**Kick-off: 1.5 kW low-inertia servo motor**

We supply drives to a large maker of packaging machines. It wants a fast brushless servo motor for feeders and cutters that start and stop all day. Volume is 12,000 a year. Price is renegotiated yearly, so aim for a works cost of 230 euros, with room to come down.

**Performance**
- 1.5 kW output, 3.05 N m at stall, 7.91 N m peak, 5,000 rpm.
- Rotor inertia no more than 1.0 kg cm².
- Absolute position over 4,096 turns, kept without power. No holding brake.
- The customer's drive runs on 400 to 460 V three-phase and gives 4.5 A continuous, 14 A peak. It supplies 9 V for position feedback and has a fault input that must open before the winding is harmed.

**Machine interfaces**
- IEC 60072 flange: four 7 mm holes on a 100 mm circle, 80 j6 pilot 2.7 mm high.
- Plain 16 j6 shaft, ending 40 mm from the mounting face, with an M5 thread 12.5 mm deep.
- Room for a 17 x 47 x 7 shaft seal, which some users add.
- Two M23 quick-lock connectors, power and 17-pin feedback. The fitter must be able to point each cable forward, outward or rearward by hand.

**Loads**
- At the middle of the shaft extension: 390 N radial with 110 N axial at 5,000 rpm, and 680 N radial at 1,000 rpm. Axial load may reach 175 N.
- Bearing life 20,000 h at the 5,000 rpm load.

**Size, mass, surroundings**
- No more than 190 mm behind the mounting face with the connectors at any angle, mating plugs excluded.
- No more than 4.2 kg.
- Air from 0 to 40 °C, dry, with cardboard dust: IP50. Continuous ratings apply on a 305 mm square aluminium plate.

Processes and suppliers are open.

**Design reasoning**

## What the shaft and winding must carry

At 5,000 rpm, 1.5 kW is 1,500 / 524 = 2.9 N m. This point sets the heat, since iron loss adds to the copper's, and 7.91 N m sets the torque path.

The bearings' middles lie 15.4 and 109.5 mm behind the mounting face, and the radial load acts 20 mm in front of it. The front bearing therefore sees 129.5 / 94.1 = 1.38 times the load: 537 N at full speed and 936 N at 1,000 rpm.

## Choices that set the layout

| Choice | Taken | Rejected, and why |
|---|---|---|
| Rotor | 37 mm over the magnets, 50.8 mm long | 45 mm: equal torque needs 34 mm of length, but inertia comes to about 1.2 kg cm² |
| Winding | 12 teeth, one coil each | Coils spanning several teeth: their ends cross and stand higher; these stand 6.4 mm above the stack |
| Connectors | beside the encoder | behind it: the swivel moves to 161 mm and a rearward elbow reaches 202 mm |
| Frame | aluminium tube between two shields | iron tube: 147 cm³ adds 0.66 kg, which takes 3.71 kg to 4.37 kg |
| Tube | extruded | cast pot: 1° of draft over 101 mm adds 1.8 mm a side, to be machined off |
| Rear shield | pressure die-cast | milled: over half of a 0.9 kg block becomes chips, which the cost aim rules out |
| Front bearing | 6303 | 6203: about 13,000 h |

## A slim rotor with eight poles

Core and shaft inside 31 mm give 0.36 kg cm², sixteen magnets of 6.5 g give 0.30, and the rest, with the bearings' inner rings, about 0.2: just under 0.9 in all. At 3.05 N m the magnets' surface carries 165 N over 59 cm², or 28 kPa.

The core is two packs, turned 7.5° against each other. Twelve teeth and eight poles cog every 15°, so half a period cancels the main ripple. One outline serves both packs, because its poles lie 3.75° off the key and one pack is turned over. An aramid band holds the magnets and leaves a 0.5 mm running gap. An aluminium ring at each end is drilled for balance.

## Copper, insulation and heat

Each tooth carries 80 turns of 0.6 mm wire: 22.6 mm² of copper in a 43 mm² coil side, or 53%. Field frequency is 333 Hz, so the stator uses 0.35 mm sheet. Two identical moulded insulators line the slots from both ends and lap in the middle. A ring-shaped board joins the coils, which avoids hand-made splices. Resin fills slots and ends and carries heat to the housing.

At 1.5 kW, on the 305 mm plate in 40 °C air, I estimate 139 W of loss, with the housing at 112 °C and the winding at 131 °C. Three switches on the coil ends, one for each phase, open at 140 °C.

## Holding a steel stator in a hot aluminium tube

The stack is 0.05 to 0.18 mm larger than its seat and drops in with the housing at 160 °C. Aluminium outgrows steel by about 0.001 mm per kelvin at 84 mm, so the loosest pair loses its grip near 75 °C. Two 3 mm pins in a keyway carry the torque regardless: 7.91 N m at 41 mm is 193 N, or 14 MPa in shear.

Four M4 tie bolts run through ports in the profile and clamp with 1.3 kN each. The worst rear-bearing reaction, 256 N, bends the front joint with 25 N m; it takes about 100 N m to start opening it.

## Torque and load path

| Element | Needs | Gives |
|---|---|---|
| Winding, stall / peak | 3.05 / 7.91 N m | 3.3 / 8.0 N m, estimated |
| Rotor key, 4 mm | 7.91 N m | 11 MPa on its side, press fit ignored |
| Shaft, 16 mm | 7.91 N m | 10 MPa shear |
| Shaft relief under the front bearing's rear edge, 16.4 mm | 22.7 N m bending | 52 MPa |
| Front bearing, 13.5 kN rating | 537 N radial; 110 N plus 60 N preload axial | about 30,000 h |

There is no reducer. The swivels turn by hand against friction.

The front bearing is fixed both ways: its outer ring lies between a shoulder and a bevelled circlip. The rear 6202 slides on a wave washer, so the shaft can grow. Its 35 mm outside passes the 38.6 mm stator bore, which lets the finished rotor go in from the front.

## Materials and processes at 12,000 a year

| Piece | Material | Process | What it asks of the shape |
|---|---|---|---|
| Front shield | A356-T6 | gravity die-cast, machined | draft; solid ears are allowed |
| Housing | 6063-T6 | extruded, bored | constant section |
| Rear shield, cover | A380 | pressure die-cast, machined | thin walls, drafted room |
| Cover gasket | silicone | die-cut | flat |
| Shaft | C45 | turned, milled, ground | reliefs beside ground seats |
| Stator laminations | M270-35A | stamped, welded | weld notches |
| Rotor laminations | M400-50A | stamped, interlocked | four pegs |
| Insulators | PPS-GF40 | moulded | 0.5° draft |
| Slot wedges | aramid paper; the model still says card | die-cut | flat strip |
| Connection ring | FR4 | etched | plated holes |
| Balance rings | 6061-T6 | turned, broached | through keyway |

The front ears are 9.9 mm thick. Gravity casting fills them with little trapped gas, so the shield can be heat treated.

**Bought:** encoder, M23 elbows, bearings, magnets, wire, resin, pins, plugs, switches, seals and screws. The encoder has its own bearings and sits in a 1:3 taper in the shaft, with a spring plate to take its reaction.

## Leads inside the rear shield

Two keyed headers on the connection ring reach through windows in the 3 mm bulkhead. Three 1 mm² leads arch from the phase plug into the power elbow. A 1.5 mm² earth lead ends under its own screw and lock washer. Eight encoder wires and two switch wires enter the feedback elbow.

## Assembly and service

1. Weld the stack, fit insulators and pins, wind, push in the wedges and solder on the ring.
2. Shrink the stator into the housing and pot it.
3. Build the rotor: front ring, key, packs, rear ring, magnets and band. Balance it, then fit the rear bearing and the front shield.
4. Set the housing on the rear shield, guide the rotor in and tighten the tie bolts.
5. Fit the connectors and plugs, then the encoder, earth lug and cover.

Four cover screws give access to the encoder. The winding plugs come free once it is out.

## Check against the brief

| Target | Verdict |
|---|---|
| 1.5 kW, 3.05 and 7.91 N m, 5,000 rpm | To be tested on that plate at 40 °C. Peak margin is about 1%; about 380 V of the drive's lowest 400 V is needed at full speed and rated torque |
| Inertia 1.0 kg cm² | Met: just under 0.9 |
| 4,096 turns, kept without power | Met by the bought encoder; its maker must confirm that it stands the heat beside a 112 °C housing |
| Drive's currents, 9 V, fault input | Wiring met; the switches' 9 K margin over the estimated winding temperature to be tested. A loose stator takes 4 K of it and the usual switch tolerance 5 K, so a higher opening point must be worked out. Opening before harm isn't shown: at 14 A the copper heats by about 9 K a second, and the switches' lag must be measured to set the drive's time limit |
| Flange, pilot, shaft, M5 | Met. The pilot's limits are those of j6, -7 and +12 µm: a lower limit of -9 µm would suit turning but miss j6 by 2 µm, so the lathe has 19 µm instead of 21 |
| Seal room | Met: over 9 mm deep |
| Connectors, cable directions | Met: M23 quick-lock, 17 feedback pins; 180° each; the feedback elbow stops 4° short of straight back |
| Shaft loads | Radial met: 52 MPa at 680 N, tripled for the relief's notch, is 156 MPa against about 250 MPa for C45 in rotating bending. Axial 175 N inward to be tested: only a press fit holds the front inner ring, estimated at 900 N |
| 20,000 h | Met by rating, about 30,000 h; grease life at up to 115 °C to be tested |
| 190 mm | Met: 169 mm, elbow turned rearward |
| 4.2 kg | Met: 3.71 kg |
| IP50 | To be tested; without the optional seal, only the bearing's non-contact seals guard the shaft |
| 230 euros | Not costed: suppliers' prices must be gathered and summed before release; served by the extruded tube, the die-cast rear shield and one insulator for both ends |

**Trade-offs I accept**
- Hubs must be drawn on by the M5 thread, never driven. A hub wider than 47 mm must be set with a gap, since the shaft's step is level with the boss.
- A stator that loses its grip when hot runs about 4 K warmer, by estimate; this stays open until the switches' opening point is settled.
- With enamel, the wire fills 63% of the coil space, which is close for needle winding; trial coils must prove it, or the wire gets thinner.
- Most of the connector screws' holes go through the pad, so thread locker has to seal them.
- Rotor laminations have their own strip, and the stator's punched centres are scrap.

design.py (build123d, millimetres) builds the pieces and their assembly, and ends with product, the parts list, where each made piece names the folder of its shop programs. Its other words: bodies: what moves as one, the first standing still; joins: how the copies of a body hold; joints: a tree, each at 0 in the pose drawn; holds_by: the pair that keeps a setting, or hand, or load; flexible: thin and springy; stops: copies that meet at the end of a range; cables: drawn only; order: each copy with the way it comes from, and how far; show: about six seconds of the product at work; stands: false if it is held, hung or bolted down; mounted: what a wall, door or bench holds; in_place: wound, tied or threaded where it sits; yearly: how many are made in a year; spec: the ratings, loads, sizes and flows of such a product; drives: what moves each axis; tools: tool points with their payload; tolerances: datums, sizes and fits that matter, by piece. Part 1 of 3:

FILE: design.py
"""Low-inertia brushless servo motor, frame 100: 3.05 N m, 5000 rpm, 1.5 kW, multi-turn encoder, two M23 elbows.

Every piece of the motor is built along its own z, which runs from the shaft end to the rear; its -x is the side of the connector pad.
Sizes that end in _AT are measured along the shaft from the mounting face.
"""

import functools
import math
from collections import namedtuple

from build123d import *


# Casting and fits
STOCK, DIE_STOCK = 1, 0.5  # for machining, on the gravity die-cast front shield and on the pressure die castings
DRAFT = 2  # outside, degrees
CORE_DRAFT = 3  # in pockets, degrees
CAST_R = 1.5  # inside corners
LEAD = 0.5  # lead-in chamfer
PLAY = 0.07  # of a spigot in its bore, at the most
GRIP, RING_GRIP = 0.025, 0.045  # of the rotor's core, which is keyed too, and of the balance rings, which go on at 150 C
SHRINK = 0.1  # the stator over the nominal size of its M7 seat; it goes in with the housing at 160 C
DOWEL_D, DOWEL_L, DOWEL_IN, DOWEL_ANGLE = 3, 16, 6, 210  # one in each shield, on the tie bolts' circle, clocks it to the housing
DOWEL_SEAT, DOWEL_DRILL, DOWEL_HOLE = DOWEL_D - 0.02, DOWEL_D - 0.2, DOWEL_D + 0.1  # reamed where it is pressed in, drilled where it slips
REAM_SHORT = 0.5  # a reamer stops so far short of the drill's point
JOURNAL_GRIP = 0.01  # m5 bearing journals
PITCHES = {2.5: 0.45, 3: 0.5, 4: 0.7, 5: 0.8}
CORD = 1.5  # O-rings
GROOVE_W, GROOVE_DEPTH = 2, 1.2  # 20% squeeze
SPIGOT_L, SPIGOT_WALL, GROOVE_FROM = 5.5, 3.3, 1.6

# Flange, to IEC 60072: four 7 mm holes on a 100 circle, pilot 80 j6
FRAME = 89.4
HALF = FRAME / 2
FLANGE_T, FLANGE_R = 9.9, 5
BOLT_CIRCLE, MOUNT_HOLE = 100, 7
PILOT_D, PILOT_BORE, PILOT_H = 80, 73, 2.7
BOSS_D = 53  # round the recess for a 17 x 47 x 7 lip seal
LEDGE_D, LEDGE_H = 58, 1.4
POCKET_SPAN, POCKET_DEPTH = 54, 7
MARK_D, MARK_DEPTH, MARK_R, MARK_PADS, MARK_SPREAD = 5, 0.25, 32, (45, 225), 10  # ejector marks, two on each of two pads
SERIAL_SPAN, SERIAL_FROM, SERIAL_TO = 38, -1.5, 5  # the label on the wall of one pocket
WEB = 3
FRONT_SPIGOT_D = 81
TIE_R, TIE_ANGLE, TIE_HOLE = 46.7, 60, 4.5
TIE_SEAT = 7
TIE_L, TIE_THREAD = 110, 20
NOTCH_R, NOTCH_FROM = 4.2, 13.5

# Bearings
FRONT_BORE, FRONT_OD, FRONT_W = 17, 47, 14  # 6303; both rings are press fits, so it has C4 clearance
FRONT_PITCH, FRONT_BALL, FRONT_BALLS = 32, 8.7, 7
FRONT_BEARING_AT = 8.4
FRONT_SEAT = FRONT_OD - 0.02  # N7; retaining compound holds the ring above 63 C, where the aluminium has outgrown this grip
RACE_DEPTH, BALL_PLAY, CAGE_T = 0.2, 0.01, 1.6  # RACE_DEPTH: in ball diameters
SEAL_T, SEAL_SUNK = 0.8, 0.2
FRONT_SHOULDER_AT = FRONT_BEARING_AT + FRONT_W
FRONT_HUB_D, FRONT_HUB_END, FRONT_THROAT = 54, 25, 40
CLIP_T, CLIP_OD, CLIP_BEVEL = 1.75, 49.5, 15  # a bevelled ring for a 47 bore: it wedges in its groove and leaves the bearing no float
CLIP_GROOVE, CLIP_FLOOR = 50, 1.3  # the groove's diameter, and its width there
CLIP_B, CLIP_LUG, CLIP_HOLE, CLIP_GAP = 4.4, 6.4, 2.5, 7.3
REAR_BORE, REAR_OD, REAR_W = 15, 35, 11  # 6202
REAR_PITCH, REAR_BALL, REAR_BALLS = 25, 6, 8
REAR_BEARING_AT = 104
REAR_SEAT = REAR_OD + 0.02  # G6: the outer ring slides
CREEP_DEPTH = 1.3  # a groove round that seat, whose greased O-ring (13% squeeze) keeps the ring from creeping
WAVE_OD, WAVE_ID, WAVE_T = 34.6, 29, 0.4
WAVE_H, WAVE_PRESS = 1.7, 0.2  # fitted height (3.8 when free), and how far it is drawn into its shim
SHIM_ID, SHIM_T = 25, 0.5

# Housing
JOINT_AT = 111
HOUSING_L = JOINT_AT - FLANGE_T
LAND = 28.5  # half the width of each flat side
LAND_R, RIB_R, CORNER_R = 2.5, 1.2, 5
BAND, RIB, FLUTE_DEPTH = 12, 18, 3.3  # each flute runs from the middle band to a rib
TIE_PORT = 5.2  # as extruded, with room for the profile's tolerance
DOWEL_DEPTH = DOWEL_L - DOWEL_IN + 1
STATOR_PIN_L, STATOR_PIN_SUNK, STATOR_PINS_AT = 5, 0.1, (42, 83)  # two dowels under the rating label stand in the stator's keyway
LABEL_L, LABEL_W, LABEL_R, LABEL_T, LABEL_AT = 38, 21, 4, 0.15, 80
RATING_L, RATING_W, RATING_AT = 70, 40, 62

# Rear shield; pairs are its sizes at the housing and at the cover
COVER_AT = 144.1
SHIELD_L = COVER_AT - JOINT_AT
PAD = 47.2
PAD_HALF, ROUND_R = (35.2, 34.3), (HALF, 43)
WING_TOP, WING_NEAR, WING_FAR = (HALF, 43.2), (19.8, 19), (LAND, 23)  # a wing is wider on the side where a tie bolt arrives
SHELF_DEPTH = 1
PAD_DRAFT = 0.9  # as cast; the pad is milled flat
BULKHEAD, ROOM_D, ROOM_DRAFT, ROOM_R, FLOOR_R = 3, 80, 1.8, 1.9, 0.8
RIM, PAD_WALL, SCREW_WALL = 3, 3.9, 2.8  # at the cover: the wall, that of the pad, and from a cover screw's axis to the room
TIE_BOSS_D, TIE_BOSS_H, DOWEL_BOSS_H, SILL_H, SILL_W = 6.6, 10.6, 8.2, 7.5, 9  # in the pad's corners: over a tie bolt, over the dowel, and behind both
PIN_D, PIN_L = 3, 9  # cored leads of the M4 holes
WINDOW_PLAY, WINDOW_FLARE = 1.2, 15  # round each header; the windows flare toward the stator, as a lead-in
REAR_HUB_D, REAR_HUB_FROM, REAR_HUB_TO, REAR_THROAT = 42, -7.5, 8.7, 28
REAR_SHOULDER = REAR_BEARING_AT + REAR_W + WAVE_H + SHIM_T - JOINT_AT
POST_R, POST_ANGLE, POST_D, POST_H = 31.5, 135, 6, 10  # the encoder's spring plate, holes on a 63 circle
EARTH_R, EARTH_ANGLE, EARTH_D, EARTH_H = 31, 45, 8, 12
LUG_W, LUG_T, LUG_HOLE, LUG_END, LUG_TUBE, LUG_BORE, LUG_BARREL = 8, 1.6, 4.3, 14, 4.2, 2.6, 7
LOCK_OD, LOCK_ID, LOCK_T = 7.6, 4.6, 0.9  # DIN 127 B, pressed flat
PORT_D, PORT_L, SPOT_FACE = 14, 5.5, 10
TIE_DEPTH, COVER_DEPTH, POST_DEPTH, EARTH_DEPTH, BASE_DEPTH = 7.2, 7, 6.6, 8.7, 5.8  # tapped; the last goes through the pad, and thread locker seals it

# Rear cover
COVER_T, COVER_HOLE, COVER_SHORT = 1.5, 3.4, 0.5  # COVER_SHORT: of the pad's face
GASKET_T, GASKET_GAP = 1, 0.8  # 40 Shore A, squeezed by 20%; the cover screws take 0.2 N m
LIP_L, LIP_T, LIP_PLAY = 7, 2.5, 0.7  # stiffens the cover between its screws, and locates it in the shield's room and the gasket on it
COVER_FACE_AT = COVER_AT + GASKET_GAP
DOME_D, DOME_SLOPE, DOME_EDGE_R, DOME_CROWN_R, END_AT = 55.5, 30, 6, 170, 152.4
COVER_SCREWS = [(x, side * y) for x, y in ((19, 39.6), (-36.6, 28.2)) for side in (1, -1)]

# Stator: 12 teeth, 144 laminations
TEETH, LAMS = 12, 144
STACK_AT, STACK_L, LAM_T = 37, 50.8, 0.35
STACK_MID, STACK_END = STACK_AT + STACK_L / 2, STACK_AT + STACK_L
LAM_PITCH = STACK_L / LAMS
STATOR_D, STATOR_BORE = 84, 38.6
TOOTH_W, SHOE, YOKE, SLOT_MOUTH, SLOT_R = 5.5, 20.7, 37, 2.2, 0.75  # SHOE and YOKE: along the tooth, from the axis
WELD_D, WELD_DEPTH, WELD_ANGLE = 3, 1, 30  # four notches, in which the stack's seams lie under its outside
KEYWAY_W, KEYWAY_FLOOR = DOWEL_D + 0.06, 39.4  # behind the tooth along +x
SLEEVE_T, SLEEVE_PLAY, SLEEVE_R = 0.8, 0.1, 0.45  # two like insulators line the slots, one from each end
SLEEVE_LAP, LAP_PLAY = 2, 0.1  # their sleeves overlap in the middle of the stack, and the resin seals the lap
SLEEVE_L, CAP_DRAFT = (STACK_L - SLEEVE_LAP) / 2, 0.5
LINING = SLEEVE_PLAY + SLEEVE_T + SLEEVE_L * math.tan(math.radians(CAP_DRAFT))  # from the iron to the coil, where the sleeves lean in furthest
WEDGE_L, WEDGE_W, WEDGE_T, WEDGE_CORNER = STACK_L + 6, 3.8, 0.5, 1  # shuts the slot's mouth after winding
CAP_WALL, CAP_H, CAP_LIP_H = 1.4, 11.5, 4  # the walls that keep the coil ends, outside and at the bore
SADDLE_H, SADDLE_R = 1.4, 1.2
TERMINAL_U, TERMINAL_V, TERMINAL_D, TERMINAL_L = 38.5, 4.5, 1, 12  # each coil starts and ends on a pin; U and V: along and across its tooth
TERMINAL_BOSS, TERMINAL_BOSS_H, WIRE_SLOT = 2.8, 5, 3.2
TERMINAL_GRIP = 0.01  # all that the boss bears; the pin holds by its knurl, and stands on the hole's floor
SADDLE = TOOTH_W / 2 + LINING
COIL_FROM, COIL_TO = 22.6, YOKE - LINING
COIL_GAP = 1.5  # the winding needle's lane
WIRE_D, TURNS, WRAP_TURNS = 0.6, 80, 3  # of a coil side's 43 mm2, the copper takes 53%, and with its enamel 63%
POT_H, POT_LOW, POT_SLOPE, FLOOD = 12.5, 9.5, (28, 33), 1.6  # in front, falling toward the bearing hub; over the connection ring and its solder joints
RING_OD, RING_ID, RING_T = 81, 41, 1.6
RING_AT = STACK_END + CAP_H
HOLE_PLAY, LEAD_OVER = 0.4, 1  # of every lead in the ring, and how far it stands out of it
SWITCH_L, SWITCH_W, SWITCH_T, SWITCH_FROM = 9, 5.4, 2.4, 22.3
SWITCH_TURNS = (270, 300, 330)  # one lies on a rear coil end of each phase
SWITCH_LEAD_U, SWITCH_LEAD_V, SWITCH_WIRE = 24, 1.5, 0.6

# The two headers on the connection ring, and their latching plugs; grip: how far a plug stands out of its header
Connector = namedtuple("Connector", "radius angle poles pitch pin contact width length grip")
PHASE = Connector(radius=30.5, angle=180, poles=3, pitch=6.35, pin=1.14, contact=3, width=7.4, length=18.5, grip=11)
SWITCH = Connector(radius=28.7, angle=240, poles=2, pitch=3, pin=0.64, contact=1.6, width=5, length=8, grip=7)
HEADER_H, HEADER_FLOOR, HEADER_WALL = 21, 13, 0.8
CATCH, CATCH_H, LATCH_W, LATCH_T, LATCH_GAP = 0.6, 17, 3, 1, 1.6

# Rotor: 8 poles in two skewed units
POLES, SKEW = 8, 7.5
PACK, ROTOR_LAM_T = 50, 0.5  # laminations in each unit
ROTOR_PITCH = STACK_L / 2 / PACK
LOCK_PEG_D, LOCK_PEG_H, LOCK_PEG_R = 2, 0.25, 12.8  # four half-sheared pegs lock each lamination into the next
CORE_BORE, CORE_D, MAGNET_T, MAGNET_SPAN = 20, 31, 3, 38
MAGNET_D = CORE_D + 2 * MAGNET_T
MAGNET_L = STACK_L / 2 - 0.2  # each row lies against a balance ring
SPUR_W, SPUR_H = 1.7, 0.9  # between the magnet seats
BAND_T = 0.3
BALANCE_T, BALANCE_BORE = 3, CORE_BORE + GRIP - RING_GRIP
KEY, KEY_L, KEY_SEAT, KEY_NOTCH = 4, 60, 2.5, 1.8  # section and keyways to DIN 6885; the key fills the notch of both units, which keeps the rotor near balance
KEY_PLAY, KEY_LEAD = 0.06, 6  # the key runs on past the seat, so that a unit finds it before the press fit grips

# Shaft: 16 j6, ending 40 from the mounting face, with its step level with pilot and boss; a hub is drawn on by the M5 hole, never driven
SHAFT_D, SHAFT_OUT, SHAFT_THREAD = 16, 40, 12.5
SHAFT_CHAMFER, CENTRE_D = 0.8, 6
SEAL_LAND = FRONT_BORE - 0.05
COLLAR_D, NECK_D, SEAT_END, TAIL_AT = 23, 19.5, 92, 118
COLLAR_END = STACK_AT - BALANCE_T
RELIEF_W, RELIEF_DEPTH = 1.5, 0.3
TAPER_D, TAPER_L, TAPER_END = 8, 7.5, 5.5  # 1:3 encoder taper
TAPER_BORE_L, TAPER_THREAD_L = 9, 17

# Encoder
ENCODER_D, ENCODER_AT, ENCODER_L = 50, JOINT_AT + POST_H, 26
SPRING_T, ENCODER_FLANGE, ENCODER_WALL = 0.3, 9, 1.2
ENCODER_SHAFT, ENCODER_SEAT, ENCODER_ACCESS = 10, 12, 8
DISC_D, DISC_H, ENCODER_BOARD_H = 32, 11, 17
SOCKET_H, SOCKET_R, SOCKET_SIZE, SOCKET_CATCH = 19, 28, (7, 6, 12), 0.4

# M23 x 1 elbows; x toward the mouth, z up from the pad
SWIVEL_AT, SWIVEL_SIDE, SWIVEL_RANGE = 127.5, 19.2, 180
POWER_POSE, FEEDBACK_POSE = 7, 4  # how far each is turned up from the shaft's direction
BASE_W, BASE_HOLES, BASE_T, BASE_H = 28, 22.6, 4, 10.5
BASE_COLLAR_R, BASE_COLLAR_H = 13.8, 9.5  # where its round top meets the cone that falls to the corners
BASE_ORING = 16
NECK_R, JOURNAL_R, JOURNAL_FROM, STOP_SPAN = 11.8, 9.5, 3, 20
BARREL_H, HOOD_R, HOOD_FRONT, HOOD_BORE = 26.3, 12.5, 21, 19
HOOD_TOP, HOOD_NOSE, HOOD_CROWN_R, HOOD_GABLE = 40.2, 39.2, 25, 43  # the roof falls from back to front; its gables leave the round at this angle
BACK_X, BACK_SLANT, TAIL_R, SHOULDER_R = -15.7, 49, 7.5, 6  # the back: a round tail between two facets, which let the base screws pass
HOOD_LAP, HOOD_EDGE_R = 0.3, 0.8  # HOOD_LAP: how far the hood stands proud of the neck
SEAM = [(14, 12), (-5.5, 32), (-16, 37.5)]
CHEEK_X, CHEEK_Z, CHEEK_L, CHEEK_H, CHEEK_DEPTH = 11.5, 25.3, 6.5, 8, 1.4  # a finger recess on each side
HOOD_FLUTE_R, HOOD_FLUTE_DEPTH = 1.5, 0.3
HOOD_FLUTES = [(23, 0, -2, 18.5), (HOOD_GABLE, 0.3, -3, 17), (HOOD_GABLE, 3.4, -3, 14)]  # angle on the round, way up the gable, start, end
HOOD_DIMPLES, HOOD_ARC_R, HOOD_MARK_DEPTH = [(0.5, 4), (17, 2)], 6, 0.5
TAIL_X, HOOD_SCREW_TOP, HOOD_SCREW_L, HOOD_SCREW_HEAD = -10.5, 39.8, 10, 5.6
HOOD_THREAD = (34, 28.8)
THREAD_D, THREAD_PITCH, THREAD_DEPTH, THREAD_FROM = 23, 1, 0.4, 5
BARREL_BORE, BARREL_IN = 20, 4
POWER_MOUTH, POWER_NOSE, FEEDBACK_MOUTH, FEEDBACK_NOSE = 40, 5, 38, 0.5
INSERT_DEPTH = 12
POWER_PINS = [(6, angle) for angle in (0, 60, 120, 180)]
SPARE_PLACES = [(6, angle) for angle in (220, 253, 287, 320)] + [(0, 0)]
FEEDBACK_PINS = [(6.6, 90 + k * 360 / 11) for k in range(11)] + [(3.4, 90 + k * 72) for k in range(5)] + [(0, 0)]
POWER_PIN_D, FEEDBACK_PIN_D, PIN_SETBACK, PIN_TAIL = 2, 1, 1.3, 1
EARTH_SETBACK = 0.3  # the last power pin, earth, makes first and breaks last
SHROUD_L, CHAMBER_D = 6, 2.6  # the power insert runs on round the crimps: 7 mm from a live pin to the shell
EARTH_SPRING_AT, EARTH_SPRING_W, EARTH_SPRING_T = -2.5, 2.8, 0.4  # bonds the earth pin to the barrel

# Limits of the fits, in microns from the nominal size
SHAFT_LIMITS = (-3, 8)  # j6
PILOT_LIMITS = (-7, 12)  # j6
JOURNAL_LIMITS = (7, 15)  # m5
FRONT_SEAT_LIMITS, REAR_SEAT_LIMITS = (-33, -8), (9, 25)  # N7, G6
HOUSING_LIMITS, SPIGOT_LIMITS = (-35, 0), (0, 22)  # M7; IT6 upward from the spigot's own size
STATOR_LIMITS, CORE_LIMITS = (-47, 47), (-48, 9)  # the stator's outside and the rotor's bore, as punched: both grip at either limit

BOTTOM = (Align.CENTER, Align.CENTER, Align.MIN)
TOP = (Align.CENTER, Align.CENTER, Align.MAX)


def polar(radius, angle):
    return radius * math.cos(math.radians(angle)), radius * math.sin(math.radians(angle))


def turned(x, y, angle):
    cos, sin = polar(1, angle)
    return x * cos - y * sin, x * sin + y * cos


def lean(height, angle=DRAFT):
    return height * math.tan(math.radians(angle))


def outline(corners, plane=Plane.XY):
    """A face through corners (x, y) or (x, y, radius)."""
    with BuildSketch(plane) as face:
        Polygon(*[corner[:2] for corner in corners], align=None)
        for x, y, radius in (corner for corner in corners if len(corner) > 2):
            fillet(face.vertices().sort_by_distance((x, y, 0))[0], radius)
    return face.sketch


def half_section(corners):
    """A face through corners (radius, z), to be revolved."""
    return outline(corners, Plane.XZ)


def sector(inner, outer, span, corner=0, plane=Plane.XY):
    """Part of a ring, about +x."""
    with BuildSketch(plane) as face:
        Circle(outer)
        Circle(inner, mode=Mode.SUBTRACT)
        Polygon((0, 0), *[polar(2 * outer, span * k / 4) for k in range(-2, 3)], align=None, mode=Mode.INTERSECT)
        if corner:
            fillet(face.vertices(), corner)
    return face.sketch


def drafted(face, height, angle):
    """A level face drawn up by height, with its sides leaning in."""
    with BuildPart() as prism:
        extrude(face, height, dir=(0, 0, 1))
        sides = prism.faces().sort_by(Axis.Z)[1:-1]
        draft(sides, Plane.XY.offset(face.center().Z), angle)
    return prism.part


def core(face, depth, corner=CAST_R):
    """The steel that forms a pocket: drafted, with a rounded floor. A negative depth goes down."""
    with BuildPart() as pin:
        extrude(face, depth, dir=(0, 0, 1), taper=CORE_DRAFT)
        fillet(pin.faces().sort_by(Axis.Z)[-1 if depth > 0 else 0].edges(), corner)
    return pin.part


def drill_depth(size, depth):
    return depth + 2 * PITCHES[size]


def tapped_hole(size, depth):
    """Thread, tap drill and its point, from z = 0 downward."""
    core, floor = (size - PITCHES[size]) / 2, drill_depth(size, depth)
    with BuildPart() as hole:
        revolve(half_section([(0, 0), (size / 2, 0), (size / 2, -depth), (core, -depth), (core, -floor), (0, -floor - lean(core, 20))]), Axis.Z)
    return hole.part


def blind_hole(size, depth, drill=None):
    """From z = 0 downward, with the drill's point; if it is reamed, the drill goes deeper."""
    wall = [(size / 2, -depth), (drill / 2, -depth), (drill / 2, -depth - REAM_SHORT)] if drill else [(size / 2, -depth)]
    radius, floor = wall[-1]
    with BuildPart() as hole:
        revolve(half_section([(0, 0), (size / 2, 0), *wall, (0, floor - lean(radius, 20))]), Axis.Z)
    return hole.part


def seat_of(connector):
    """A header's place round the axis: x points inward, and its catch is at -y."""
    return Pos(*polar(connector.radius, connector.angle)) * Rot(0, 0, connector.angle - 180)


def spigot_outline(bore, face, way):
    """From the root of a spigot, past its O-ring groove, to its chamfered end."""
    radius, root = (bore - PLAY) / 2, bore / 2 - GROOVE_DEPTH
    steps = [(radius, 0), (radius, GROOVE_FROM), (root, GROOVE_FROM), (root, GROOVE_FROM + GROOVE_W), (radius, GROOVE_FROM + GROOVE_W), (radius, SPIGOT_L - LEAD), (radius - LEAD, SPIGOT_L)]
    return [(r, face + way * z) for r, z in steps]


TIE_PLACES = [polar(TIE_R, TIE_ANGLE + 90 * k) for k in range(4)]
MOUNT_PLACES = [polar(BOLT_CIRCLE / 2, 45 + 90 * k) for k in range(4)]
POST_PLACES = [polar(POST_R, POST_ANGLE + 180 * k) for k in range(2)]
EARTH_PLACE, DOWEL_PLACE = polar(EARTH_R, EARTH_ANGLE), polar(TIE_R, DOWEL_ANGLE)
BASE_PLACES = [(i * BASE_HOLES / 2, j * BASE_HOLES / 2) for i in (1, -1) for j in (1, -1)]
SWEPT = FRAME * 0.72  # a radius that clears every corner


# ---------------------------------------------------------------- body

FRONT_PARTING = FLANGE_T + STOCK


@functools.cache
def front_shield_casting():
    top, pilot, spigot, hub = -PILOT_H - STOCK, PILOT_D / 2 + STOCK, FRONT_SPIGOT_D / 2 + STOCK, FRONT_HUB_D / 2
    spigot_end, hub_end, floor = FLANGE_T + SPIGOT_L + STOCK, FRONT_HUB_END + STOCK, FRONT_SHOULDER_AT - STOCK
    inside, bore, throat = FRONT_SPIGOT_D / 2 - SPIGOT_WALL, FRONT_OD / 2 - STOCK, FRONT_THROAT / 2 - STOCK
    tie_x, tie_y = TIE_PLACES[0]
    with BuildPart() as casting:
        with BuildSketch(Plane.XY.offset(FRONT_PARTING)):
            RectangleRounded(FRAME, FRAME, FLANGE_R)
        extrude(amount=-FLANGE_T - 2 * STOCK, taper=DRAFT)
        revolve(half_section([(0, top), (pilot, top), (pilot + lean(PILOT_H), -STOCK, CAST_R), (pilot + 2, -STOCK), (pilot + 2, 0), (0, 0)]), Axis.Z)
        # spigot and bearing hub
        revolve(half_section([(0, FLANGE_T), (spigot + CAST_R, FLANGE_T), (spigot + CAST_R, FRONT_PARTING), (spigot + lean(SPIGOT_L), FRONT_PARTING, STOCK), (spigot, spigot_end), (0, spigot_end)]), Axis.Z)
        revolve(half_section([(0, spigot_end), (hub + 1, spigot_end), (hub + 1, hub_end), (0, hub_end)]), Axis.Z)
        revolve(half_section([(hub - lean(hub_end - FRONT_PARTING), hub_end), (hub, FRONT_PARTING, CAST_R), (inside - lean(SPIGOT_L, CORE_DRAFT), FRONT_PARTING, CAST_R), (inside, spigot_end), (inside, hub_end)]), Axis.Z, mode=Mode.SUBTRACT)
        revolve(half_section([(0, top), (bore, top), (bore - lean(floor - top), floor, CAST_R), (throat - lean(hub_end - floor, CORE_DRAFT), floor), (throat, hub_end), (0, hub_end)]), Axis.Z, mode=Mode.SUBTRACT)
        # the recess inside the pilot, with a ledge round the boss and four deep pockets
        slope = lean(PILOT_H, CORE_DRAFT)
        revolve(half_section([(BOSS_D / 2, top), (PILOT_BORE / 2, top), (PILOT_BORE / 2 - slope, 0, CAST_R), (LEDGE_D / 2 + slope, 0), (LEDGE_D / 2, -LEDGE_H), (BOSS_D / 2 + slope / 2, -LEDGE_H)]), Axis.Z, mode=Mode.SUBTRACT)
        with PolarLocations(0, 4):
            add(core(sector(BOSS_D / 2 - 0.05, PILOT_BORE / 2 + 0.05, POCKET_SPAN, 2.5, Plane.XY.offset(top)), POCKET_DEPTH - top), mode=Mode.SUBTRACT)
        with Locations(*[(*polar(MARK_R, pad + side * MARK_SPREAD), MARK_DEPTH) for pad in MARK_PADS for side in (1, -1)]):
            Cone(MARK_D / 2, MARK_D / 2 - MARK_DEPTH, MARK_DEPTH, align=TOP, mode=Mode.SUBTRACT)
        # the pads between the pockets are cored from behind
        with PolarLocations(0, 4, 45):
            add(core(sector(hub + CAST_R + 0.1, inside - CAST_R - 0.4, 90 - POCKET_SPAN - 12, 2.5, Plane.XY.offset(FRONT_PARTING)), WEB - FRONT_PARTING), mode=Mode.SUBTRACT)
        # a notch for the head of each tie bolt
        notch = [(NOTCH_FROM - 2, HALF + 2), (tie_x - 1.7, tie_y - NOTCH_R, NOTCH_R - 0.4), (tie_x + NOTCH_R, tie_y - NOTCH_R, NOTCH_R - 0.4), (tie_x + NOTCH_R, HALF - 1.2, 1), (tie_x + NOTCH_R + 3.2, HALF + 2)]
        with PolarLocations(0, 4):
            add(drafted(outline(notch, Plane.XY.offset(-STOCK)), TIE_SEAT + STOCK, DRAFT), mode=Mode.SUBTRACT)
    return casting.part


def clip_flank(radius):
    """Where the bevelled front wall of the circlip's groove lies."""
    return radius, FRONT_BEARING_AT - CLIP_FLOOR - lean(CLIP_GROOVE / 2 - radius, CLIP_BEVEL)


def front_bore_outline():
    bore, groove, throat = FRONT_SEAT / 2, CLIP_GROOVE / 2, FRONT_THROAT / 2
    return [(bore + LEAD, -PILOT_H), (bore, LEAD - PILOT_H), clip_flank(bore), clip_flank(groove), (groove, FRONT_BEARING_AT), (bore, FRONT_BEARING_AT), (bore, FRONT_SHOULDER_AT), (throat, FRONT_SHOULDER_AT), (throat, FRONT_HUB_END + 1)]


def make_front_shield():
    pilot = PILOT_D / 2
    with BuildPart() as shield:
        add(front_shield_casting())
        revolve(half_section([(0, -PILOT_H), (pilot - LEAD, -PILOT_H), (pilot, LEAD - PILOT_H), (pilot, 0), (SWEPT, 0), (SWEPT, -5), (0, -5)]), Axis.Z, mode=Mode.SUBTRACT)
        revolve(half_section([(0, -PILOT_H), *front_bore_outline(), (0, FRONT_HUB_END + 1)]), Axis.Z, mode=Mode.SUBTRACT)
        end, clear = FLANGE_T + SPIGOT_L, FRONT_SPIGOT_D / 2 - SPIGOT_WALL - 2
        revolve(half_section([(SWEPT, FLANGE_T), *spigot_outline(FRONT_SPIGOT_D, FLANGE_T, 1), (clear, end), (clear, FRONT_HUB_END), (0, FRONT_HUB_END), (0, FRONT_HUB_END + 2), (SWEPT, FRONT_HUB_END + 2)]), Axis.Z, mode=Mode.SUBTRACT)
        with Locations(*MOUNT_PLACES):
            Cylinder(MOUNT_HOLE / 2, FLANGE_T, align=BOTTOM, mode=Mode.SUBTRACT)
        with Locations(*TIE_PLACES):
            Cylinder(TIE_HOLE / 2, FLANGE_T, align=BOTTOM, mode=Mode.SUBTRACT)
        with Locations((*DOWEL_PLACE, FLANGE_T)):
            add(blind_hole(DOWEL_SEAT, DOWEL_IN, DOWEL_DRILL), mode=Mode.SUBTRACT)
    return shield.part


def housing_section():
    """The extruded profile, without its bore."""
    with BuildSketch() as section:
        Circle(HALF - 0.05)
        Rectangle(FRAME, 2 * LAND)
        Rectangle(2 * LAND, FRAME)
        fillet(section.vertices().filter_by(lambda v: math.hypot(v.X, v.Y) < HALF), CORNER_R)
        fillet(section.vertices().filter_by(lambda v: abs(v.X) > HALF - 0.01), LAND_R)
        fillet(section.vertices().filter_by(lambda v: abs(v.Y) > HALF - 0.01), RIB_R)
        for i in (1, -1):
            for j in (1, -1):
                add(outline([(i * BAND, j * HALF), (i * (RIB - 0.5), j * (HALF - FLUTE_DEPTH), 0.6), (i * RIB, j * HALF)]), mode=Mode.SUBTRACT)
        with Locations(*TIE_PLACES):
            Circle(TIE_PORT / 2, mode=Mode.SUBTRACT)  # ports for the tie bolts
    return section.sketch


def housing_bore_outline():
    """The stator is shrunk in from the rear, against the step."""
    front, rear, step = FRONT_SPIGOT_D / 2, STATOR_D / 2, STACK_AT - FLANGE_T
    return [(front + LEAD, 0), (front, 2 * LEAD), (front, step), (rear, step), (rear, HOUSING_L - 2 * LEAD), (rear + LEAD, HOUSING_L)]


def make_housing():
    with BuildPart() as housing:
        extrude(housing_section(), HOUSING_L, dir=(0, 0, 1))
        revolve(half_section([(0, 0), *housing_bore_outline(), (0, HOUSING_L)]), Axis.Z, mode=Mode.SUBTRACT)
        with Locations(Location((*DOWEL_PLACE, 0), (180, 0, 0)), (*DOWEL_PLACE, HOUSING_L)):
            add(blind_hole(DOWEL_HOLE, DOWEL_DEPTH), mode=Mode.SUBTRACT)
        with BuildSketch(Plane.YZ.offset(HALF)):
            with Locations(*[(0, along - FLANGE_T) for along in STATOR_PINS_AT]):
                Circle(DOWEL_SEAT / 2)
        extrude(amount=-STATOR_PIN_L, mode=Mode.SUBTRACT)
    return housing.part


def rear_outline(end, pad, plane):
    """The rear shield's outline at the housing (end 0) or at the cover (end 1): a round with the pad and three wings."""
    top, near, far, half, radius = WING_TOP[end], WING_NEAR[end], WING_FAR[end], PAD_HALF[end], ROUND_R[end]
    under = near + WING_FAR[1] - WING_NEAR[1]  # no tie bolt arrives at this edge of the underside

    def foot(offset):  # where a wall meets the round
        return math.sqrt(radius**2 - offset**2)

    def crown(start, stop):  # the round between two walls
        a, b = (math.degrees(math.atan2(y, x)) for x, y in (start, stop))
        return [(*start, 1.5), (*polar(radius / math.cos(math.radians(b - a) / 2), (a + b) / 2), radius / 2), (*stop, 1.5)]

    return outline([
        (top, near, 2), *crown((foot(near), near), (far, foot(far))), (far, top, 2), (-near, top, 2), (-near, foot(near), 1.5), (-foot(half), half, 2), (-pad, half, 1),
        (-pad, -half, 1), (-far, -half, CORNER_R), (-far, -top, 2), (under, -top, 2), *crown((under, -foot(under)), (foot(far), -far)), (top, -far, 2)], plane)


def pad_plane(side):
    """On the connector pad at a swivel: x toward the shaft end, z out of the pad."""
    return Plane((-PAD, side * SWIVEL_SIDE, SWIVEL_AT - JOINT_AT), x_dir=(0, 0, -1), z_dir=(-1, 0, 0))


def header_windows():
    """The cores of both windows in the bulkhead"""
    with BuildPart() as windows:
        for connector in (PHASE, SWITCH):
            with BuildSketch(Plane.XY.offset(BULKHEAD + CAST_R)):
                with Locations(seat_of(connector) * Pos(0, -CATCH / 2)):
                    play = 2 * (WINDOW_PLAY - lean(CAST_R, WINDOW_FLARE))
                    RectangleRounded(connector.width + play, connector.length + CATCH + play, CAST_R)
            extrude(amount=-BULKHEAD - DIE_STOCK - 2 * CAST_R, taper=-WINDOW_FLARE)
    return windows.part


def room_outline():
    """The mouth of the encoder's room: a round, cored out into the three wings and the pad, round a rib for each cover screw"""
    top, near, far, side, pad = WING_TOP[1] - RIM, WING_NEAR[1] - RIM, WING_FAR[1] - RIM, PAD_HALF[1] - RIM, PAD_WALL - PAD
    (wing_x, wing_y), (pad_x, pad_y), nose = COVER_SCREWS[0], COVER_SCREWS[2], SCREW_WALL - 0.1
    wing_rib = [(wing_x - SCREW_WALL, top, ROOM_R), (wing_x - SCREW_WALL, wing_y - SCREW_WALL, 1), (far, wing_y - SCREW_WALL, ROOM_R), (far + RIM, 0)]
    pad_rib = [(pad_x + SCREW_WALL, side, ROOM_R), (pad_x + SCREW_WALL, pad_y - SCREW_WALL, nose), (pad_x - SCREW_WALL, pad_y - SCREW_WALL, nose), (pad_x - SCREW_WALL, side, ROOM_R)]
    with BuildSketch() as room:
        Circle(ROOM_D / 2)
        add(outline([(0, -far), (top, -far, ROOM_R), (top, near, ROOM_R), (0, near)]))
        for way, edge in ((1, near), (-1, far)):
            for corners in ([(-edge, 0), (-edge, top, ROOM_R), *wing_rib], [(0, 0), (0, side), *pad_rib, (pad, side, ROOM_R), (pad, 0)]):
                add(outline([(x, way * y, *rest) for x, y, *rest in corners[::-way]]))
        fillet(room.vertices().filter_by(lambda v: abs(math.hypot(v.X, v.Y) - ROOM_D / 2) < 0.001), 0.6)
    return room.sketch


def post(size, height):
    """Stands on the bulkhead, up to this height."""
    top, foot = size / 2, size / 2 + lean(height - BULKHEAD, CORE_DRAFT)
    with BuildPart() as boss:
        revolve(half_section([(0, 0), (foot + FLOOR_R, 0), (foot + FLOOR_R, BULKHEAD), (foot, BULKHEAD, FLOOR_R), (top, height), (0, height)]), Axis.Z)
    return boss.part


def room_core():
    """The steel that forms the room, from the cover's side down to the bulkhead"""
    end = SHIELD_L + DIE_STOCK
    with BuildPart() as steel:
        add(Pos(0, 0, end) * drafted(room_outline(), end - BULKHEAD, ROOM_DRAFT).mirror(Plane.XY))
        fillet(steel.faces().sort_by(Axis.Z)[0].edges(), FLOOR_R)
    return steel.part


def cored_lead():
    """From z = 0 upward: the pin that starts a hole for an M4 thread."""
    with BuildPart() as pin:
        revolve(half_section([(0, 0), (PIN_D / 2, 0), (PIN_D / 2 - lean(PIN_L), PIN_L, 0.8), (0, PIN_L)]), Axis.Z)
    return pin.part


@functools.cache
def rear_shield_casting():
    end, spigot, hub = SHIELD_L + DIE_STOCK, STATOR_D / 2 + DIE_STOCK, REAR_HUB_D / 2
    inside, tip, joint = STATOR_D / 2 - SPIGOT_WALL, -SPIGOT_L - DIE_STOCK, -DIE_STOCK
    shoulder, nose, pad = REAR_SHOULDER - DIE_STOCK, REAR_HUB_FROM - DIE_STOCK, PAD + DIE_STOCK / 2
    with BuildPart() as casting:
        loft([rear_outline(0, pad + lean(end, PAD_DRAFT), Plane.XY.offset(joint)), rear_outline(1, pad, Plane.XY.offset(end))], ruled=True)
        # a shelf and two flutes carry the housing's lines on, and fade toward the cover
        low = HALF - SHELF_DEPTH
        shelf = [(2 - BAND, HALF + 1), (-BAND - 2, low), (-LAND, low), (-LAND, HALF + 1)]
        flute = [(BAND - 3, HALF + 1), (BAND + 3, low), (RIB + 1, HALF + 1)]
        for corners, side in ((shelf, 1), (flute, 1), (flute, -1)):
            run = Vector(0, side * (WING_TOP[1] + 0.05 - low), end - joint)
            extrude(outline([(x, side * y) for x, y in corners], Plane.XY.offset(joint)), run.length, dir=run.normalized(), mode=Mode.SUBTRACT)
        # from here on: the room, the spigot and the bearing hub
        add(room_core(), mode=Mode.SUBTRACT)
        revolve(half_section([(inside, tip), (spigot, tip), (spigot + lean(SPIGOT_L), joint, 0.8), (spigot + 1.3, joint), (spigot + 1.3, 0), (inside - 2, 0), (inside - 2, joint), (inside - lean(SPIGOT_L, CORE_DRAFT), joint, CAST_R)]), Axis.Z)
        revolve(half_section([
            (0, nose), (hub - lean(-nose, CORE_DRAFT), nose), (hub, joint, CAST_R), (hub + 2, joint), (hub + 2, BULKHEAD),
            (hub, BULKHEAD, CAST_R), (hub - lean(REAR_HUB_TO - BULKHEAD, CORE_DRAFT), REAR_HUB_TO, 1), (0, REAR_HUB_TO)]), Axis.Z)
        bore, throat = (REAR_OD - DIE_STOCK) / 2, REAR_THROAT / 2
        revolve(half_section([(0, nose), (bore, nose), (bore - lean(shoulder - nose), shoulder, 0.8), (throat, shoulder), (throat + lean(REAR_HUB_TO - shoulder, CORE_DRAFT), REAR_HUB_TO), (0, REAR_HUB_TO)]), Axis.Z, mode=Mode.SUBTRACT)
        # bosses in the pad's corners, and posts for the encoder's spring plate and the earth lug
        for (x, y), height in ((TIE_PLACES[1], TIE_BOSS_H), (DOWEL_PLACE, DOWEL_BOSS_H)):
            add(Pos(x, y) * post(TIE_BOSS_D, height))
            with Locations((x - TIE_BOSS_D / 4, y + math.copysign(SILL_W / 2, y))):
                Box(TIE_BOSS_D, SILL_W, SILL_H, align=BOTTOM)
        with Locations(*POST_PLACES):
            add(post(POST_D, POST_H + DIE_STOCK))
        with Locations(EARTH_PLACE):
            add(post(EARTH_D, EARTH_H + DIE_STOCK))
        with Locations(*[(x, y, joint) for x, y in TIE_PLACES], Location((*EARTH_PLACE, EARTH_H + DIE_STOCK), (180, 0, 0))):
            add(cored_lead(), mode=Mode.SUBTRACT)
        add(header_windows(), mode=Mode.SUBTRACT)
    return casting.part


CREEP_AT = REAR_BEARING_AT + REAR_W / 2


def rear_bore_outline():
    bore, root = REAR_SEAT / 2, REAR_OD / 2 + CREEP_DEPTH
    start, stop = (CREEP_AT - JOINT_AT + side * GROOVE_W / 2 for side in (-1, 1))
    return [(bore + LEAD, REAR_HUB_FROM), (bore, REAR_HUB_FROM + LEAD), (bore, start), (root, start), (root, stop), (bore, stop), (bore, REAR_SHOULDER), (REAR_THROAT / 2 - 1, REAR_SHOULDER)]


def make_rear_shield():
    clear = STATOR_D / 2 - SPIGOT_WALL - 2
    with BuildPart() as shield:
        add(rear_shield_casting())
        revolve(half_section([(SWEPT, 0), *spigot_outline(STATOR_D, 0, -1), (clear, -SPIGOT_L), (clear, REAR_HUB_FROM), *rear_bore_outline(), (0, REAR_SHOULDER), (0, -10), (SWEPT, -10)]), Axis.Z, mode=Mode.SUBTRACT)
        split(bisect_by=Plane.XY.offset(SHIELD_L), keep=Keep.BOTTOM)
        split(bisect_by=Plane.YZ.offset(-PAD))
        with Locations(*[(x, y, POST_H) for x, y in POST_PLACES], (*EARTH_PLACE, EARTH_H)):
            Cylinder(SPOT_FACE / 2, 2 * DIE_STOCK, align=BOTTOM, mode=Mode.SUBTRACT)
        with Locations(*[Location((x, y, 0), (180, 0, 0)) for x, y in TIE_PLACES]):
            add(tapped_hole(4, TIE_DEPTH), mode=Mode.SUBTRACT)
        with Locations(Location((*DOWEL_PLACE, 0), (180, 0, 0))):
            add(blind_hole(DOWEL_SEAT, DOWEL_IN, DOWEL_DRILL), mode=Mode.SUBTRACT)
        with Locations(*[(x, y, SHIELD_L) for x, y in COVER_SCREWS]):
            add(tapped_hole(3, COVER_DEPTH), mode=Mode.SUBTRACT)
        with Locations(*[(x, y, POST_H) for x, y in POST_PLACES]):
            add(tapped_hole(3, POST_DEPTH), mode=Mode.SUBTRACT)
        with Locations((*EARTH_PLACE, EARTH_H)):
            add(tapped_hole(4, EARTH_DEPTH), mode=Mode.SUBTRACT)
        # each seat takes the 28 mm base of an M23 receptacle, holes on 22.6
        with Locations(*[pad_plane(side).location for side in (1, -1)]):
            add(blind_hole(PORT_D, PORT_L), mode=Mode.SUBTRACT)
            with Locations(*BASE_PLACES):
                add(tapped_hole(2.5, BASE_DEPTH), mode=Mode.SUBTRACT)
    return shield.part


def dome(sunk, base):
    """The cover's dome, so far under its outside: a crown that runs through a round edge into a sloping side, down to z = base."""
    crown, edge, height = DOME_CROWN_R - sunk, DOME_EDGE_R - sunk, END_AT - COVER_FACE_AT
    with BuildSketch(Plane.XZ) as section:
        with Locations((0, height - DOME_CROWN_R)):
            Circle(crown)
        foot = DOME_D / 2 - sunk / math.cos(math.radians(DOME_SLOPE)) + lean(COVER_T - base, DOME_SLOPE)
        Polygon((0, base), (foot, base), (foot - lean(height, DOME_SLOPE), base + height), (0, base + height), align=None, mode=Mode.INTERSECT)
        fillet(section.vertices().sort_by(Axis.X)[-2], edge)
    with BuildPart() as solid:
        revolve(section.sketch, Axis.Z)
    return solid.part


def lip_outline():
    """From the root of the cover's lip to its chamfered end."""
    radius = (ROOM_D - LIP_PLAY) / 2
    return [(radius, 0), (radius, LEAD - LIP_L), (radius - LEAD, -LIP_L)]


@functools.cache
def rear_cover_casting():
    """z = 0 is its face for the gasket."""
    lip, inside = lip_outline()[0][0] + DIE_STOCK, lip_outline()[0][0] - LIP_T
    with BuildPart() as casting:
        extrude(cover_outline(Plane.XY.offset(-DIE_STOCK)), COVER_T + DIE_STOCK, dir=(0, 0, 1))
        add(dome(0, 0))
        fillet(casting.edges(Select.NEW), CAST_R)
        # lip and hollow
        revolve(half_section([(0, 0), (lip + 1.2, 0), (lip + 1.2, -DIE_STOCK), (lip + lean(LIP_L), -DIE_STOCK, 0.8), (lip, -LIP_L), (0, -LIP_L)]), Axis.Z)
        revolve(half_section([(0, -LIP_L), (inside, -LIP_L), (inside - lean(LIP_L, CORE_DRAFT), 0, CAST_R), (0, 0)]), Axis.Z, mode=Mode.SUBTRACT)
        add(dome(COVER_T, 0), mode=Mode.SUBTRACT)
        with Locations(*[(x, y, -DIE_STOCK) for x, y in COVER_SCREWS]):
            Cylinder(COVER_HOLE / 2, COVER_T + DIE_STOCK, align=BOTTOM, mode=Mode.SUBTRACT)
    return casting.part


def make_rear_cover():
    with BuildPart() as cover:
        add(rear_cover_casting())
        revolve(half_section([(SWEPT, 0), *lip_outline(), (SWEPT, -LIP_L)]), Axis.Z, mode=Mode.SUBTRACT)
    return cover.part


def cover_outline(plane=Plane.XY):
    return rear_outline(1, PAD - COVER_SHORT, plane)


def make_cover_gasket():
    """Its bore hangs on the cover's lip"""
    with BuildPart() as gasket:
        with BuildSketch():
            add(cover_outline())
            Circle(ROOM_D / 2, mode=Mode.SUBTRACT)
            with Locations(*COVER_SCREWS):
                Circle(COVER_HOLE / 2, mode=Mode.SUBTRACT)
        extrude(amount=GASKET_T)
    return gasket.part


def make_label(length, width, radius):
    with BuildPart() as label:
        with BuildSketch():
            RectangleRounded(length, width, radius)
        extrude(amount=LABEL_T)
    return label.part


def make_serial_label():
    """Lies on the drafted outer wall of the front shield's pocket along +x."""
    wall = [(PILOT_BORE / 2 + 0.05 - lean(z + PILOT_H + STOCK, CORE_DRAFT), z) for z in (SERIAL_FROM, SERIAL_TO)]
    with BuildPart() as label:
        revolve(outline([*wall, *[(r - LABEL_T, z) for r, z in wall[::-1]]], Plane.XZ.rotated((0, 0, -SERIAL_SPAN / 2))), Axis.Z, SERIAL_SPAN)
    return label.part


# ---------------------------------------------------------------- stator

SLOT_ANGLE = 180 / TEETH


def beside(u, v):
    """A point of the tooth below the slot about +x."""
    return turned(u, v, -SLOT_ANGLE)


def mouth_edge(u):
    """How far out a face that lies across the tooth at u meets the slot's mouth."""
    return (u - SLOT_MOUTH / 2 * math.sin(math.radians(SLOT_ANGLE))) / math.cos(math.radians(SLOT_ANGLE))


def slot_corners():
    """One slot about +x, open toward the bore."""
    side = [(STATOR_BORE / 2 - 1, -SLOT_MOUTH / 2), (mouth_edge(SHOE), -SLOT_MOUTH / 2), (*beside(SHOE, TOOTH_W / 2), 0.5), (*beside(YOKE, TOOTH_W / 2), SLOT_R)]
    return [*side, (YOKE / math.cos(math.radians(SLOT_ANGLE)), 0, SLOT_R), *[(x, -y, *rest) for x, y, *rest in side[::-1]]]


def terminal_places(turn=0):
    """The start and the end of the coil on one tooth."""
    return [turned(TERMINAL_U, side * TERMINAL_V, turn) for side in (-1, 1)]


TOOTH_TURNS = [k * 360 / TEETH for k in range(TEETH)]
TERMINAL_PLACES = [place for turn in TOOTH_TURNS for place in terminal_places(turn)]
TERMINAL_FOOT = CAP_H + RING_T + LEAD_OVER - TERMINAL_L
WELD_PLACES = [polar((STATOR_D + WELD_D) / 2 - WELD_DEPTH, WELD_ANGLE + 90 * k) for k in range(4)]
KEYWAY = [(x, side * KEYWAY_W / 2, 0.25) for x, side in ((KEYWAY_FLOOR, -1), (STATOR_D / 2 + 0.5, -1), (STATOR_D / 2 + 0.5, 1), (KEYWAY_FLOOR, 1))]


def stator_flat():
    with BuildSketch() as flat:
        Circle((STATOR_D + SHRINK) / 2)
        Circle(STATOR_BORE / 2, mode=Mode.SUBTRACT)
        with PolarLocations(0, TEETH, SLOT_ANGLE):
            add(outline(slot_corners()), mode=Mode.SUBTRACT)
        with Locations(*WELD_PLACES):
            Circle(WELD_D / 2, mode=Mode.SUBTRACT)
        add(outline(KEYWAY), mode=Mode.SUBTRACT)
    return flat.sketch


def make_stator_lamination():
    with BuildPart() as lamination:
        extrude(stator_flat(), LAM_T, dir=(0, 0, 1))
    return lamination.part

def sleeve_face(inset, radius, z=0):
    """The slot about +x, so far inside the iron, and shut across its mouth."""
    flank, slant = TOOTH_W / 2 + inset, math.cos(math.radians(SLOT_ANGLE))
    side = [(*beside(SHOE + inset, flank), radius), (*beside(YOKE - inset, flank), radius)]
    return outline([((SHOE + inset) / slant, 0), *side, ((YOKE - inset) / slant, 0), *[(x, -y, r) for x, y, r in side[::-1]]], Plane.XY.offset(z))


def sleeve_block(inset, radius):
    """Hangs from the stack's end into the slot about +x, and narrows toward the lap."""
    return drafted(sleeve_face(inset, radius), SLEEVE_L, CAP_DRAFT).mirror(Plane.XY)


def wall_ring(inner, height):
    """A wall on the stack's end, with a flat side across each tooth."""
    with BuildPart() as wall:
        for apothem, angle, mode in ((inner + CAP_WALL, CAP_DRAFT, Mode.ADD), (inner, -CAP_DRAFT, Mode.SUBTRACT)):
            corners = [polar(apothem / math.cos(math.radians(SLOT_ANGLE)), turn + SLOT_ANGLE) for turn in TOOTH_TURNS]
            add(drafted(outline(corners), height, angle), mode=mode)
    return wall.part


def gap(width, start, stop, floor, top):
    """Cuts through a wall along +x, and widens upward."""
    foot, mouth = width / 2, width / 2 + lean(top - floor, CAP_DRAFT)
    with BuildPart() as blade:
        extrude(outline([(-foot, floor), (foot, floor), (mouth, top), (-mouth, top)], Plane.YZ.offset(start)), stop - start, dir=(1, 0, 0))
    return blade.part


def make_sleeve(lap_inside):
    """It ends in the inner or the outer half of its wall."""
    middle, tip, slope = LINING - SLEEVE_T / 2, -SLEEVE_L, lean(SLEEVE_L, CAP_DRAFT)
    faces = ((middle + LAP_PLAY / 2, SLEEVE_R), (LINING, SLEEVE_R - slope)) if lap_inside else ((LINING - SLEEVE_T, SLOT_R - slope), (middle - LAP_PLAY / 2, SLEEVE_R))
    with BuildPart() as sleeve:
        add(sleeve_block(SLEEVE_PLAY, SLOT_R))
        add(sleeve_block(SLEEVE_PLAY + SLEEVE_T, SLEEVE_R), mode=Mode.SUBTRACT)
        extrude(sleeve_face(*faces[0], tip) - sleeve_face(*faces[1], tip), SLEEVE_LAP - LAP_PLAY, dir=(0, 0, -1))
    return sleeve.part


@functools.cache
def make_stator_insulator():
    """z = 0 is the stack's end. A sleeve lines each slot to the middle; a saddle between two walls carries the coil over each tooth; a boss holds each terminal pin."""
    inset = SLEEVE_PLAY + SLEEVE_T
    half, lip, wall = TOOTH_W / 2 + inset, SHOE + inset, YOKE - inset
    shoulder = half - lean(SADDLE_H, CAP_DRAFT)
    with BuildPart() as insulator:
        add(wall_ring(wall, CAP_H))
        add(wall_ring(lip - CAP_WALL, CAP_LIP_H))
        with BuildPart(mode=Mode.PRIVATE) as saddle:
            extrude(outline([(-half, 0), (half, 0), (shoulder, SADDLE_H, SADDLE_R), (-shoulder, SADDLE_H, SADDLE_R)], Plane.YZ.offset(lip - CAP_WALL / 2)), wall - lip + CAP_WALL, dir=(1, 0, 0))
            for u, v in terminal_places():
                root, end, side = wall + CAP_WALL / 2, u + TERMINAL_BOSS / 2, TERMINAL_BOSS / 2
                add(drafted(outline([(root, v - side), (end, v - side, 0.6), (end, v + side, 0.6), (root, v + side)]), TERMINAL_BOSS_H, CAP_DRAFT))
        with PolarLocations(0, TEETH):
            add(saddle.part)
        # inner and outer laps take turns, so that the same piece, turned over, mates with this one
        for k, lap_inside in enumerate((True, False)):
            with PolarLocations(0, TEETH // 2, TOOTH_TURNS[k] + SLOT_ANGLE):
                add(make_sleeve(lap_inside))
        with PolarLocations(0, TEETH, SLOT_ANGLE):
            add(gap(SLOT_MOUTH, STATOR_BORE / 2, COIL_FROM + 1, -SLEEVE_L - SLEEVE_LAP, CAP_LIP_H), mode=Mode.SUBTRACT)
        with Locations(*[Rot(0, 0, turn) * Pos(0, v) for turn in TOOTH_TURNS for _, v in terminal_places()]):
            add(gap(WIRE_SLOT, wall - 1, TERMINAL_U, TERMINAL_BOSS_H, CAP_H), mode=Mode.SUBTRACT)
        with Locations(*[(x, y, TERMINAL_FOOT) for x, y in TERMINAL_PLACES]):
            Cylinder((TERMINAL_D - TERMINAL_GRIP) / 2, CAP_H, align=BOTTOM, mode=Mode.SUBTRACT)
    return insulator.part


WEDGE_SEAT = Plane((mouth_edge(SHOE + LINING), 0, 0), x_dir=(0, 0, 1), z_dir=(1, 0, 0)).location  # on the lips of the sleeves


@functools.cache
def make_slot_wedge():
    with BuildPart() as wedge:
        with BuildSketch():
            RectangleRounded(WEDGE_L, WEDGE_W, WEDGE_CORNER)
        extrude(amount=WEDGE_T)
    return wedge.part


def make_dowel(size, length, point=0.3):
    with BuildPart() as pin:
        Cylinder(size / 2, length, align=BOTTOM)
        chamfer(pin.edges().filter_by(GeomType.CIRCLE), point)
    return pin.part


def coil_build(u):
    """How thick the turns lie at this place along the tooth."""
    return lean(u, SLOT_ANGLE) - COIL_GAP / 2 - SADDLE


@functools.cache
def make_coil():
    """The turns round the tooth along +x, drawn as one body, with both ends wrapped round their pins; z = 0 is the middle of the stack."""
    length, wrap, corner = STACK_L + 2 * SADDLE_H, STACK_L / 2 + TERMINAL_BOSS_H, SLEEVE_R

    def section(u, build):
        with BuildSketch(Plane.YZ.offset(u)) as turn:
            RectangleRounded(2 * (SADDLE + build), length + 2 * build, SADDLE_R + build)
        return turn.sketch

    with BuildPart() as coil:
        loft([section(u, coil_build(u)) for u in (COIL_FROM, COIL_TO)], ruled=True)
        loft([section(COIL_FROM, 0), section(COIL_TO - corner, 0), section(COIL_TO, corner)], ruled=True, mode=Mode.SUBTRACT)
        with Locations(*[(u, v, wrap) for u, v in terminal_places()]):
            Cylinder(TERMINAL_D / 2 + WIRE_D, WRAP_TURNS * WIRE_D, align=BOTTOM)
            with Locations((0, 0, WIRE_D)):
                Cylinder(WIRE_D / 2, TERMINAL_U - COIL_TO + 1, rotation=(0, -90, 0), align=BOTTOM)
            Cylinder(TERMINAL_D / 2, WRAP_TURNS * WIRE_D, align=BOTTOM, mode=Mode.SUBTRACT)
    return coil.part


def switch_lead_places(turn=0):
    return [turned(SWITCH_LEAD_U, side * SWITCH_LEAD_V, turn) for side in (-1, 1)]


@functools.cache
def make_thermal_switch():
    """Hangs under the connection ring by its leads, which give as it lands flat on the coil end along +x; z = 0 is the stack's end."""
    foot = SADDLE_H + coil_build(SWITCH_LEAD_U) + SWITCH_T / 2
    with BuildPart() as switch:
        with BuildSketch(Plane((SWITCH_FROM, 0, SADDLE_H + coil_build(SWITCH_FROM)), x_dir=(0, 1, 0), z_dir=(1, 0, lean(1, SLOT_ANGLE)))):
            RectangleRounded(SWITCH_W, SWITCH_T, 0.6, align=(Align.CENTER, Align.MIN))
        extrude(amount=SWITCH_L)
        with Locations(*[(u, v, foot) for u, v in switch_lead_places()]):
            Cylinder(SWITCH_WIRE / 2, CAP_H + RING_T + LEAD_OVER - foot, align=BOTTOM)
    return switch.part


def pole_offsets(connector):
    return [(0, ((connector.poles - 1) / 2 - k) * connector.pitch) for k in range(connector.poles)]


def pole_places(connector):
    return [tuple((seat_of(connector) * Pos(*offset)).position)[:2] for offset in pole_offsets(connector)]


def pin_hole(connector):
    return round(math.sqrt(2) * connector.pin + 0.1, 1)


def make_potting(rear):
    """The resin round the coil ends, from the stack's end at z = 0. It is cast under vacuum and fills the slots too, where it isn't drawn"""
    bore, wall, top = STATOR_BORE / 2, (STATOR_D if rear else FRONT_SPIGOT_D) / 2, CAP_H + RING_T + FLOOD
    face = [(wall, top), (bore, top)] if rear else [(wall, POT_H), (POT_SLOPE[1], POT_H), (POT_SLOPE[0], POT_LOW), (bore, POT_LOW)]
    with BuildPart() as resin:
        revolve(half_section([(bore, 0), (wall, 0), *face]), Axis.Z)
        add(make_stator_insulator(), mode=Mode.SUBTRACT)
        with PolarLocations(0, TEETH, SLOT_ANGLE):
            add(Pos(0, 0, -STACK_L / 2) * WEDGE_SEAT * make_slot_wedge(), mode=Mode.SUBTRACT)
        with PolarLocations(0, TEETH):
            add(Pos(0, 0, -STACK_L / 2) * Rot(0 if rear else 180, 0, 0) * make_coil(), mode=Mode.SUBTRACT)
        if rear:
            with Locations(*[(x, y, TERMINAL_FOOT - 1) for x, y in TERMINAL_PLACES]):
                Cylinder(TERMINAL_D / 2, TERMINAL_L + 1, align=BOTTOM, mode=Mode.SUBTRACT)
            with Locations(*[Rot(0, 0, turn) for turn in SWITCH_TURNS]):
                add(make_thermal_switch(), mode=Mode.SUBTRACT)
            add(Pos(0, 0, CAP_H) * make_ring(RING_ID, RING_OD, RING_T), mode=Mode.SUBTRACT)
            for connector in (PHASE, SWITCH):
                with Locations(Pos(0, 0, CAP_H + RING_T) * seat_of(connector)):
                    Box(connector.width, connector.length, FLOOD, align=BOTTOM, mode=Mode.SUBTRACT)
                    with Locations(*pole_offsets(connector)):
                        add(make_header_pin(connector), mode=Mode.SUBTRACT)
    return resin.solids().sort_by(SortBy.VOLUME)[-1]


def make_connection_ring():
    with BuildPart() as board:
        with BuildSketch():
            Circle(RING_OD / 2)
            Circle(RING_ID / 2, mode=Mode.SUBTRACT)
            with Locations(*TERMINAL_PLACES):
                Circle((TERMINAL_D + HOLE_PLAY) / 2, mode=Mode.SUBTRACT)
            with Locations(*[place for turn in SWITCH_TURNS for place in switch_lead_places(turn)]):
                Circle((SWITCH_WIRE + HOLE_PLAY) / 2, mode=Mode.SUBTRACT)
            for connector in (PHASE, SWITCH):
                with Locations(*pole_places(connector)):
                    Circle(pin_hole(connector) / 2, mode=Mode.SUBTRACT)
        extrude(amount=RING_T)
    return board.part


def plug_outline(connector, z):
    """The section of a plug's nose, with one corner cut as its key."""
    x, y, key = connector.width / 2 - HEADER_WALL, connector.length / 2 - HEADER_WALL, connector.pin + 0.3
    return outline([(-x, -y), (x - key, -y), (x, key - y), (x, y), (-x, y)], Plane.XY.offset(z))


def make_header(connector):
    """For it and for its pins, plug and contacts, z = 0 is the top of the connection ring."""
    end = -connector.length / 2
    with BuildPart() as header:
        Box(connector.width, connector.length, HEADER_H, align=BOTTOM)
        chamfer(header.edges().group_by(Axis.Z)[-1], 0.3)
        extrude(plug_outline(connector, HEADER_FLOOR), HEADER_H, dir=(0, 0, 1), mode=Mode.SUBTRACT)
        extrude(outline([(end, CATCH_H), (end - CATCH, CATCH_H), (end, CATCH_H + 3)], Plane.YZ), LATCH_W / 2, both=True)
        with Locations(*pole_offsets(connector)):
            Box(connector.pin, connector.pin, HEADER_FLOOR, align=BOTTOM, mode=Mode.SUBTRACT)
    return header.part


def make_header_pin(connector):
    with BuildPart() as pin:
        with Locations((0, 0, -RING_T - LEAD_OVER)):
            Box(connector.pin, connector.pin, HEADER_H + RING_T, align=BOTTOM)
    return pin.part


def make_plug(connector):
    """Its latch rocks on a web: a finger on the top end lifts the hook off the header's catch."""
    end, top, web = -connector.length / 2, HEADER_H + connector.grip, HEADER_H + 1
    inner, outer, hook = end - LATCH_GAP, end - LATCH_GAP - LATCH_T, end - 0.1
    latch = [(end, web), (inner, web), (inner, CATCH_H), (hook, CATCH_H), (hook, CATCH_H - 0.5), (inner, CATCH_H - 2), (outer, CATCH_H - 2), (outer, top), (inner, top), (inner, web + 0.6), (end, web + 0.6)]
    with BuildPart() as plug:
        extrude(plug_outline(connector, HEADER_FLOOR), HEADER_H - HEADER_FLOOR, dir=(0, 0, 1))
        with Locations((0, 0, HEADER_H)):
            Box(connector.width, connector.length, connector.grip, align=BOTTOM)
        extrude(outline(latch, Plane.YZ), LATCH_W / 2, both=True)
        with Locations(*pole_offsets(connector)):
            Cylinder(connector.contact / 2, top, align=BOTTOM, mode=Mode.SUBTRACT)
    return plug.part
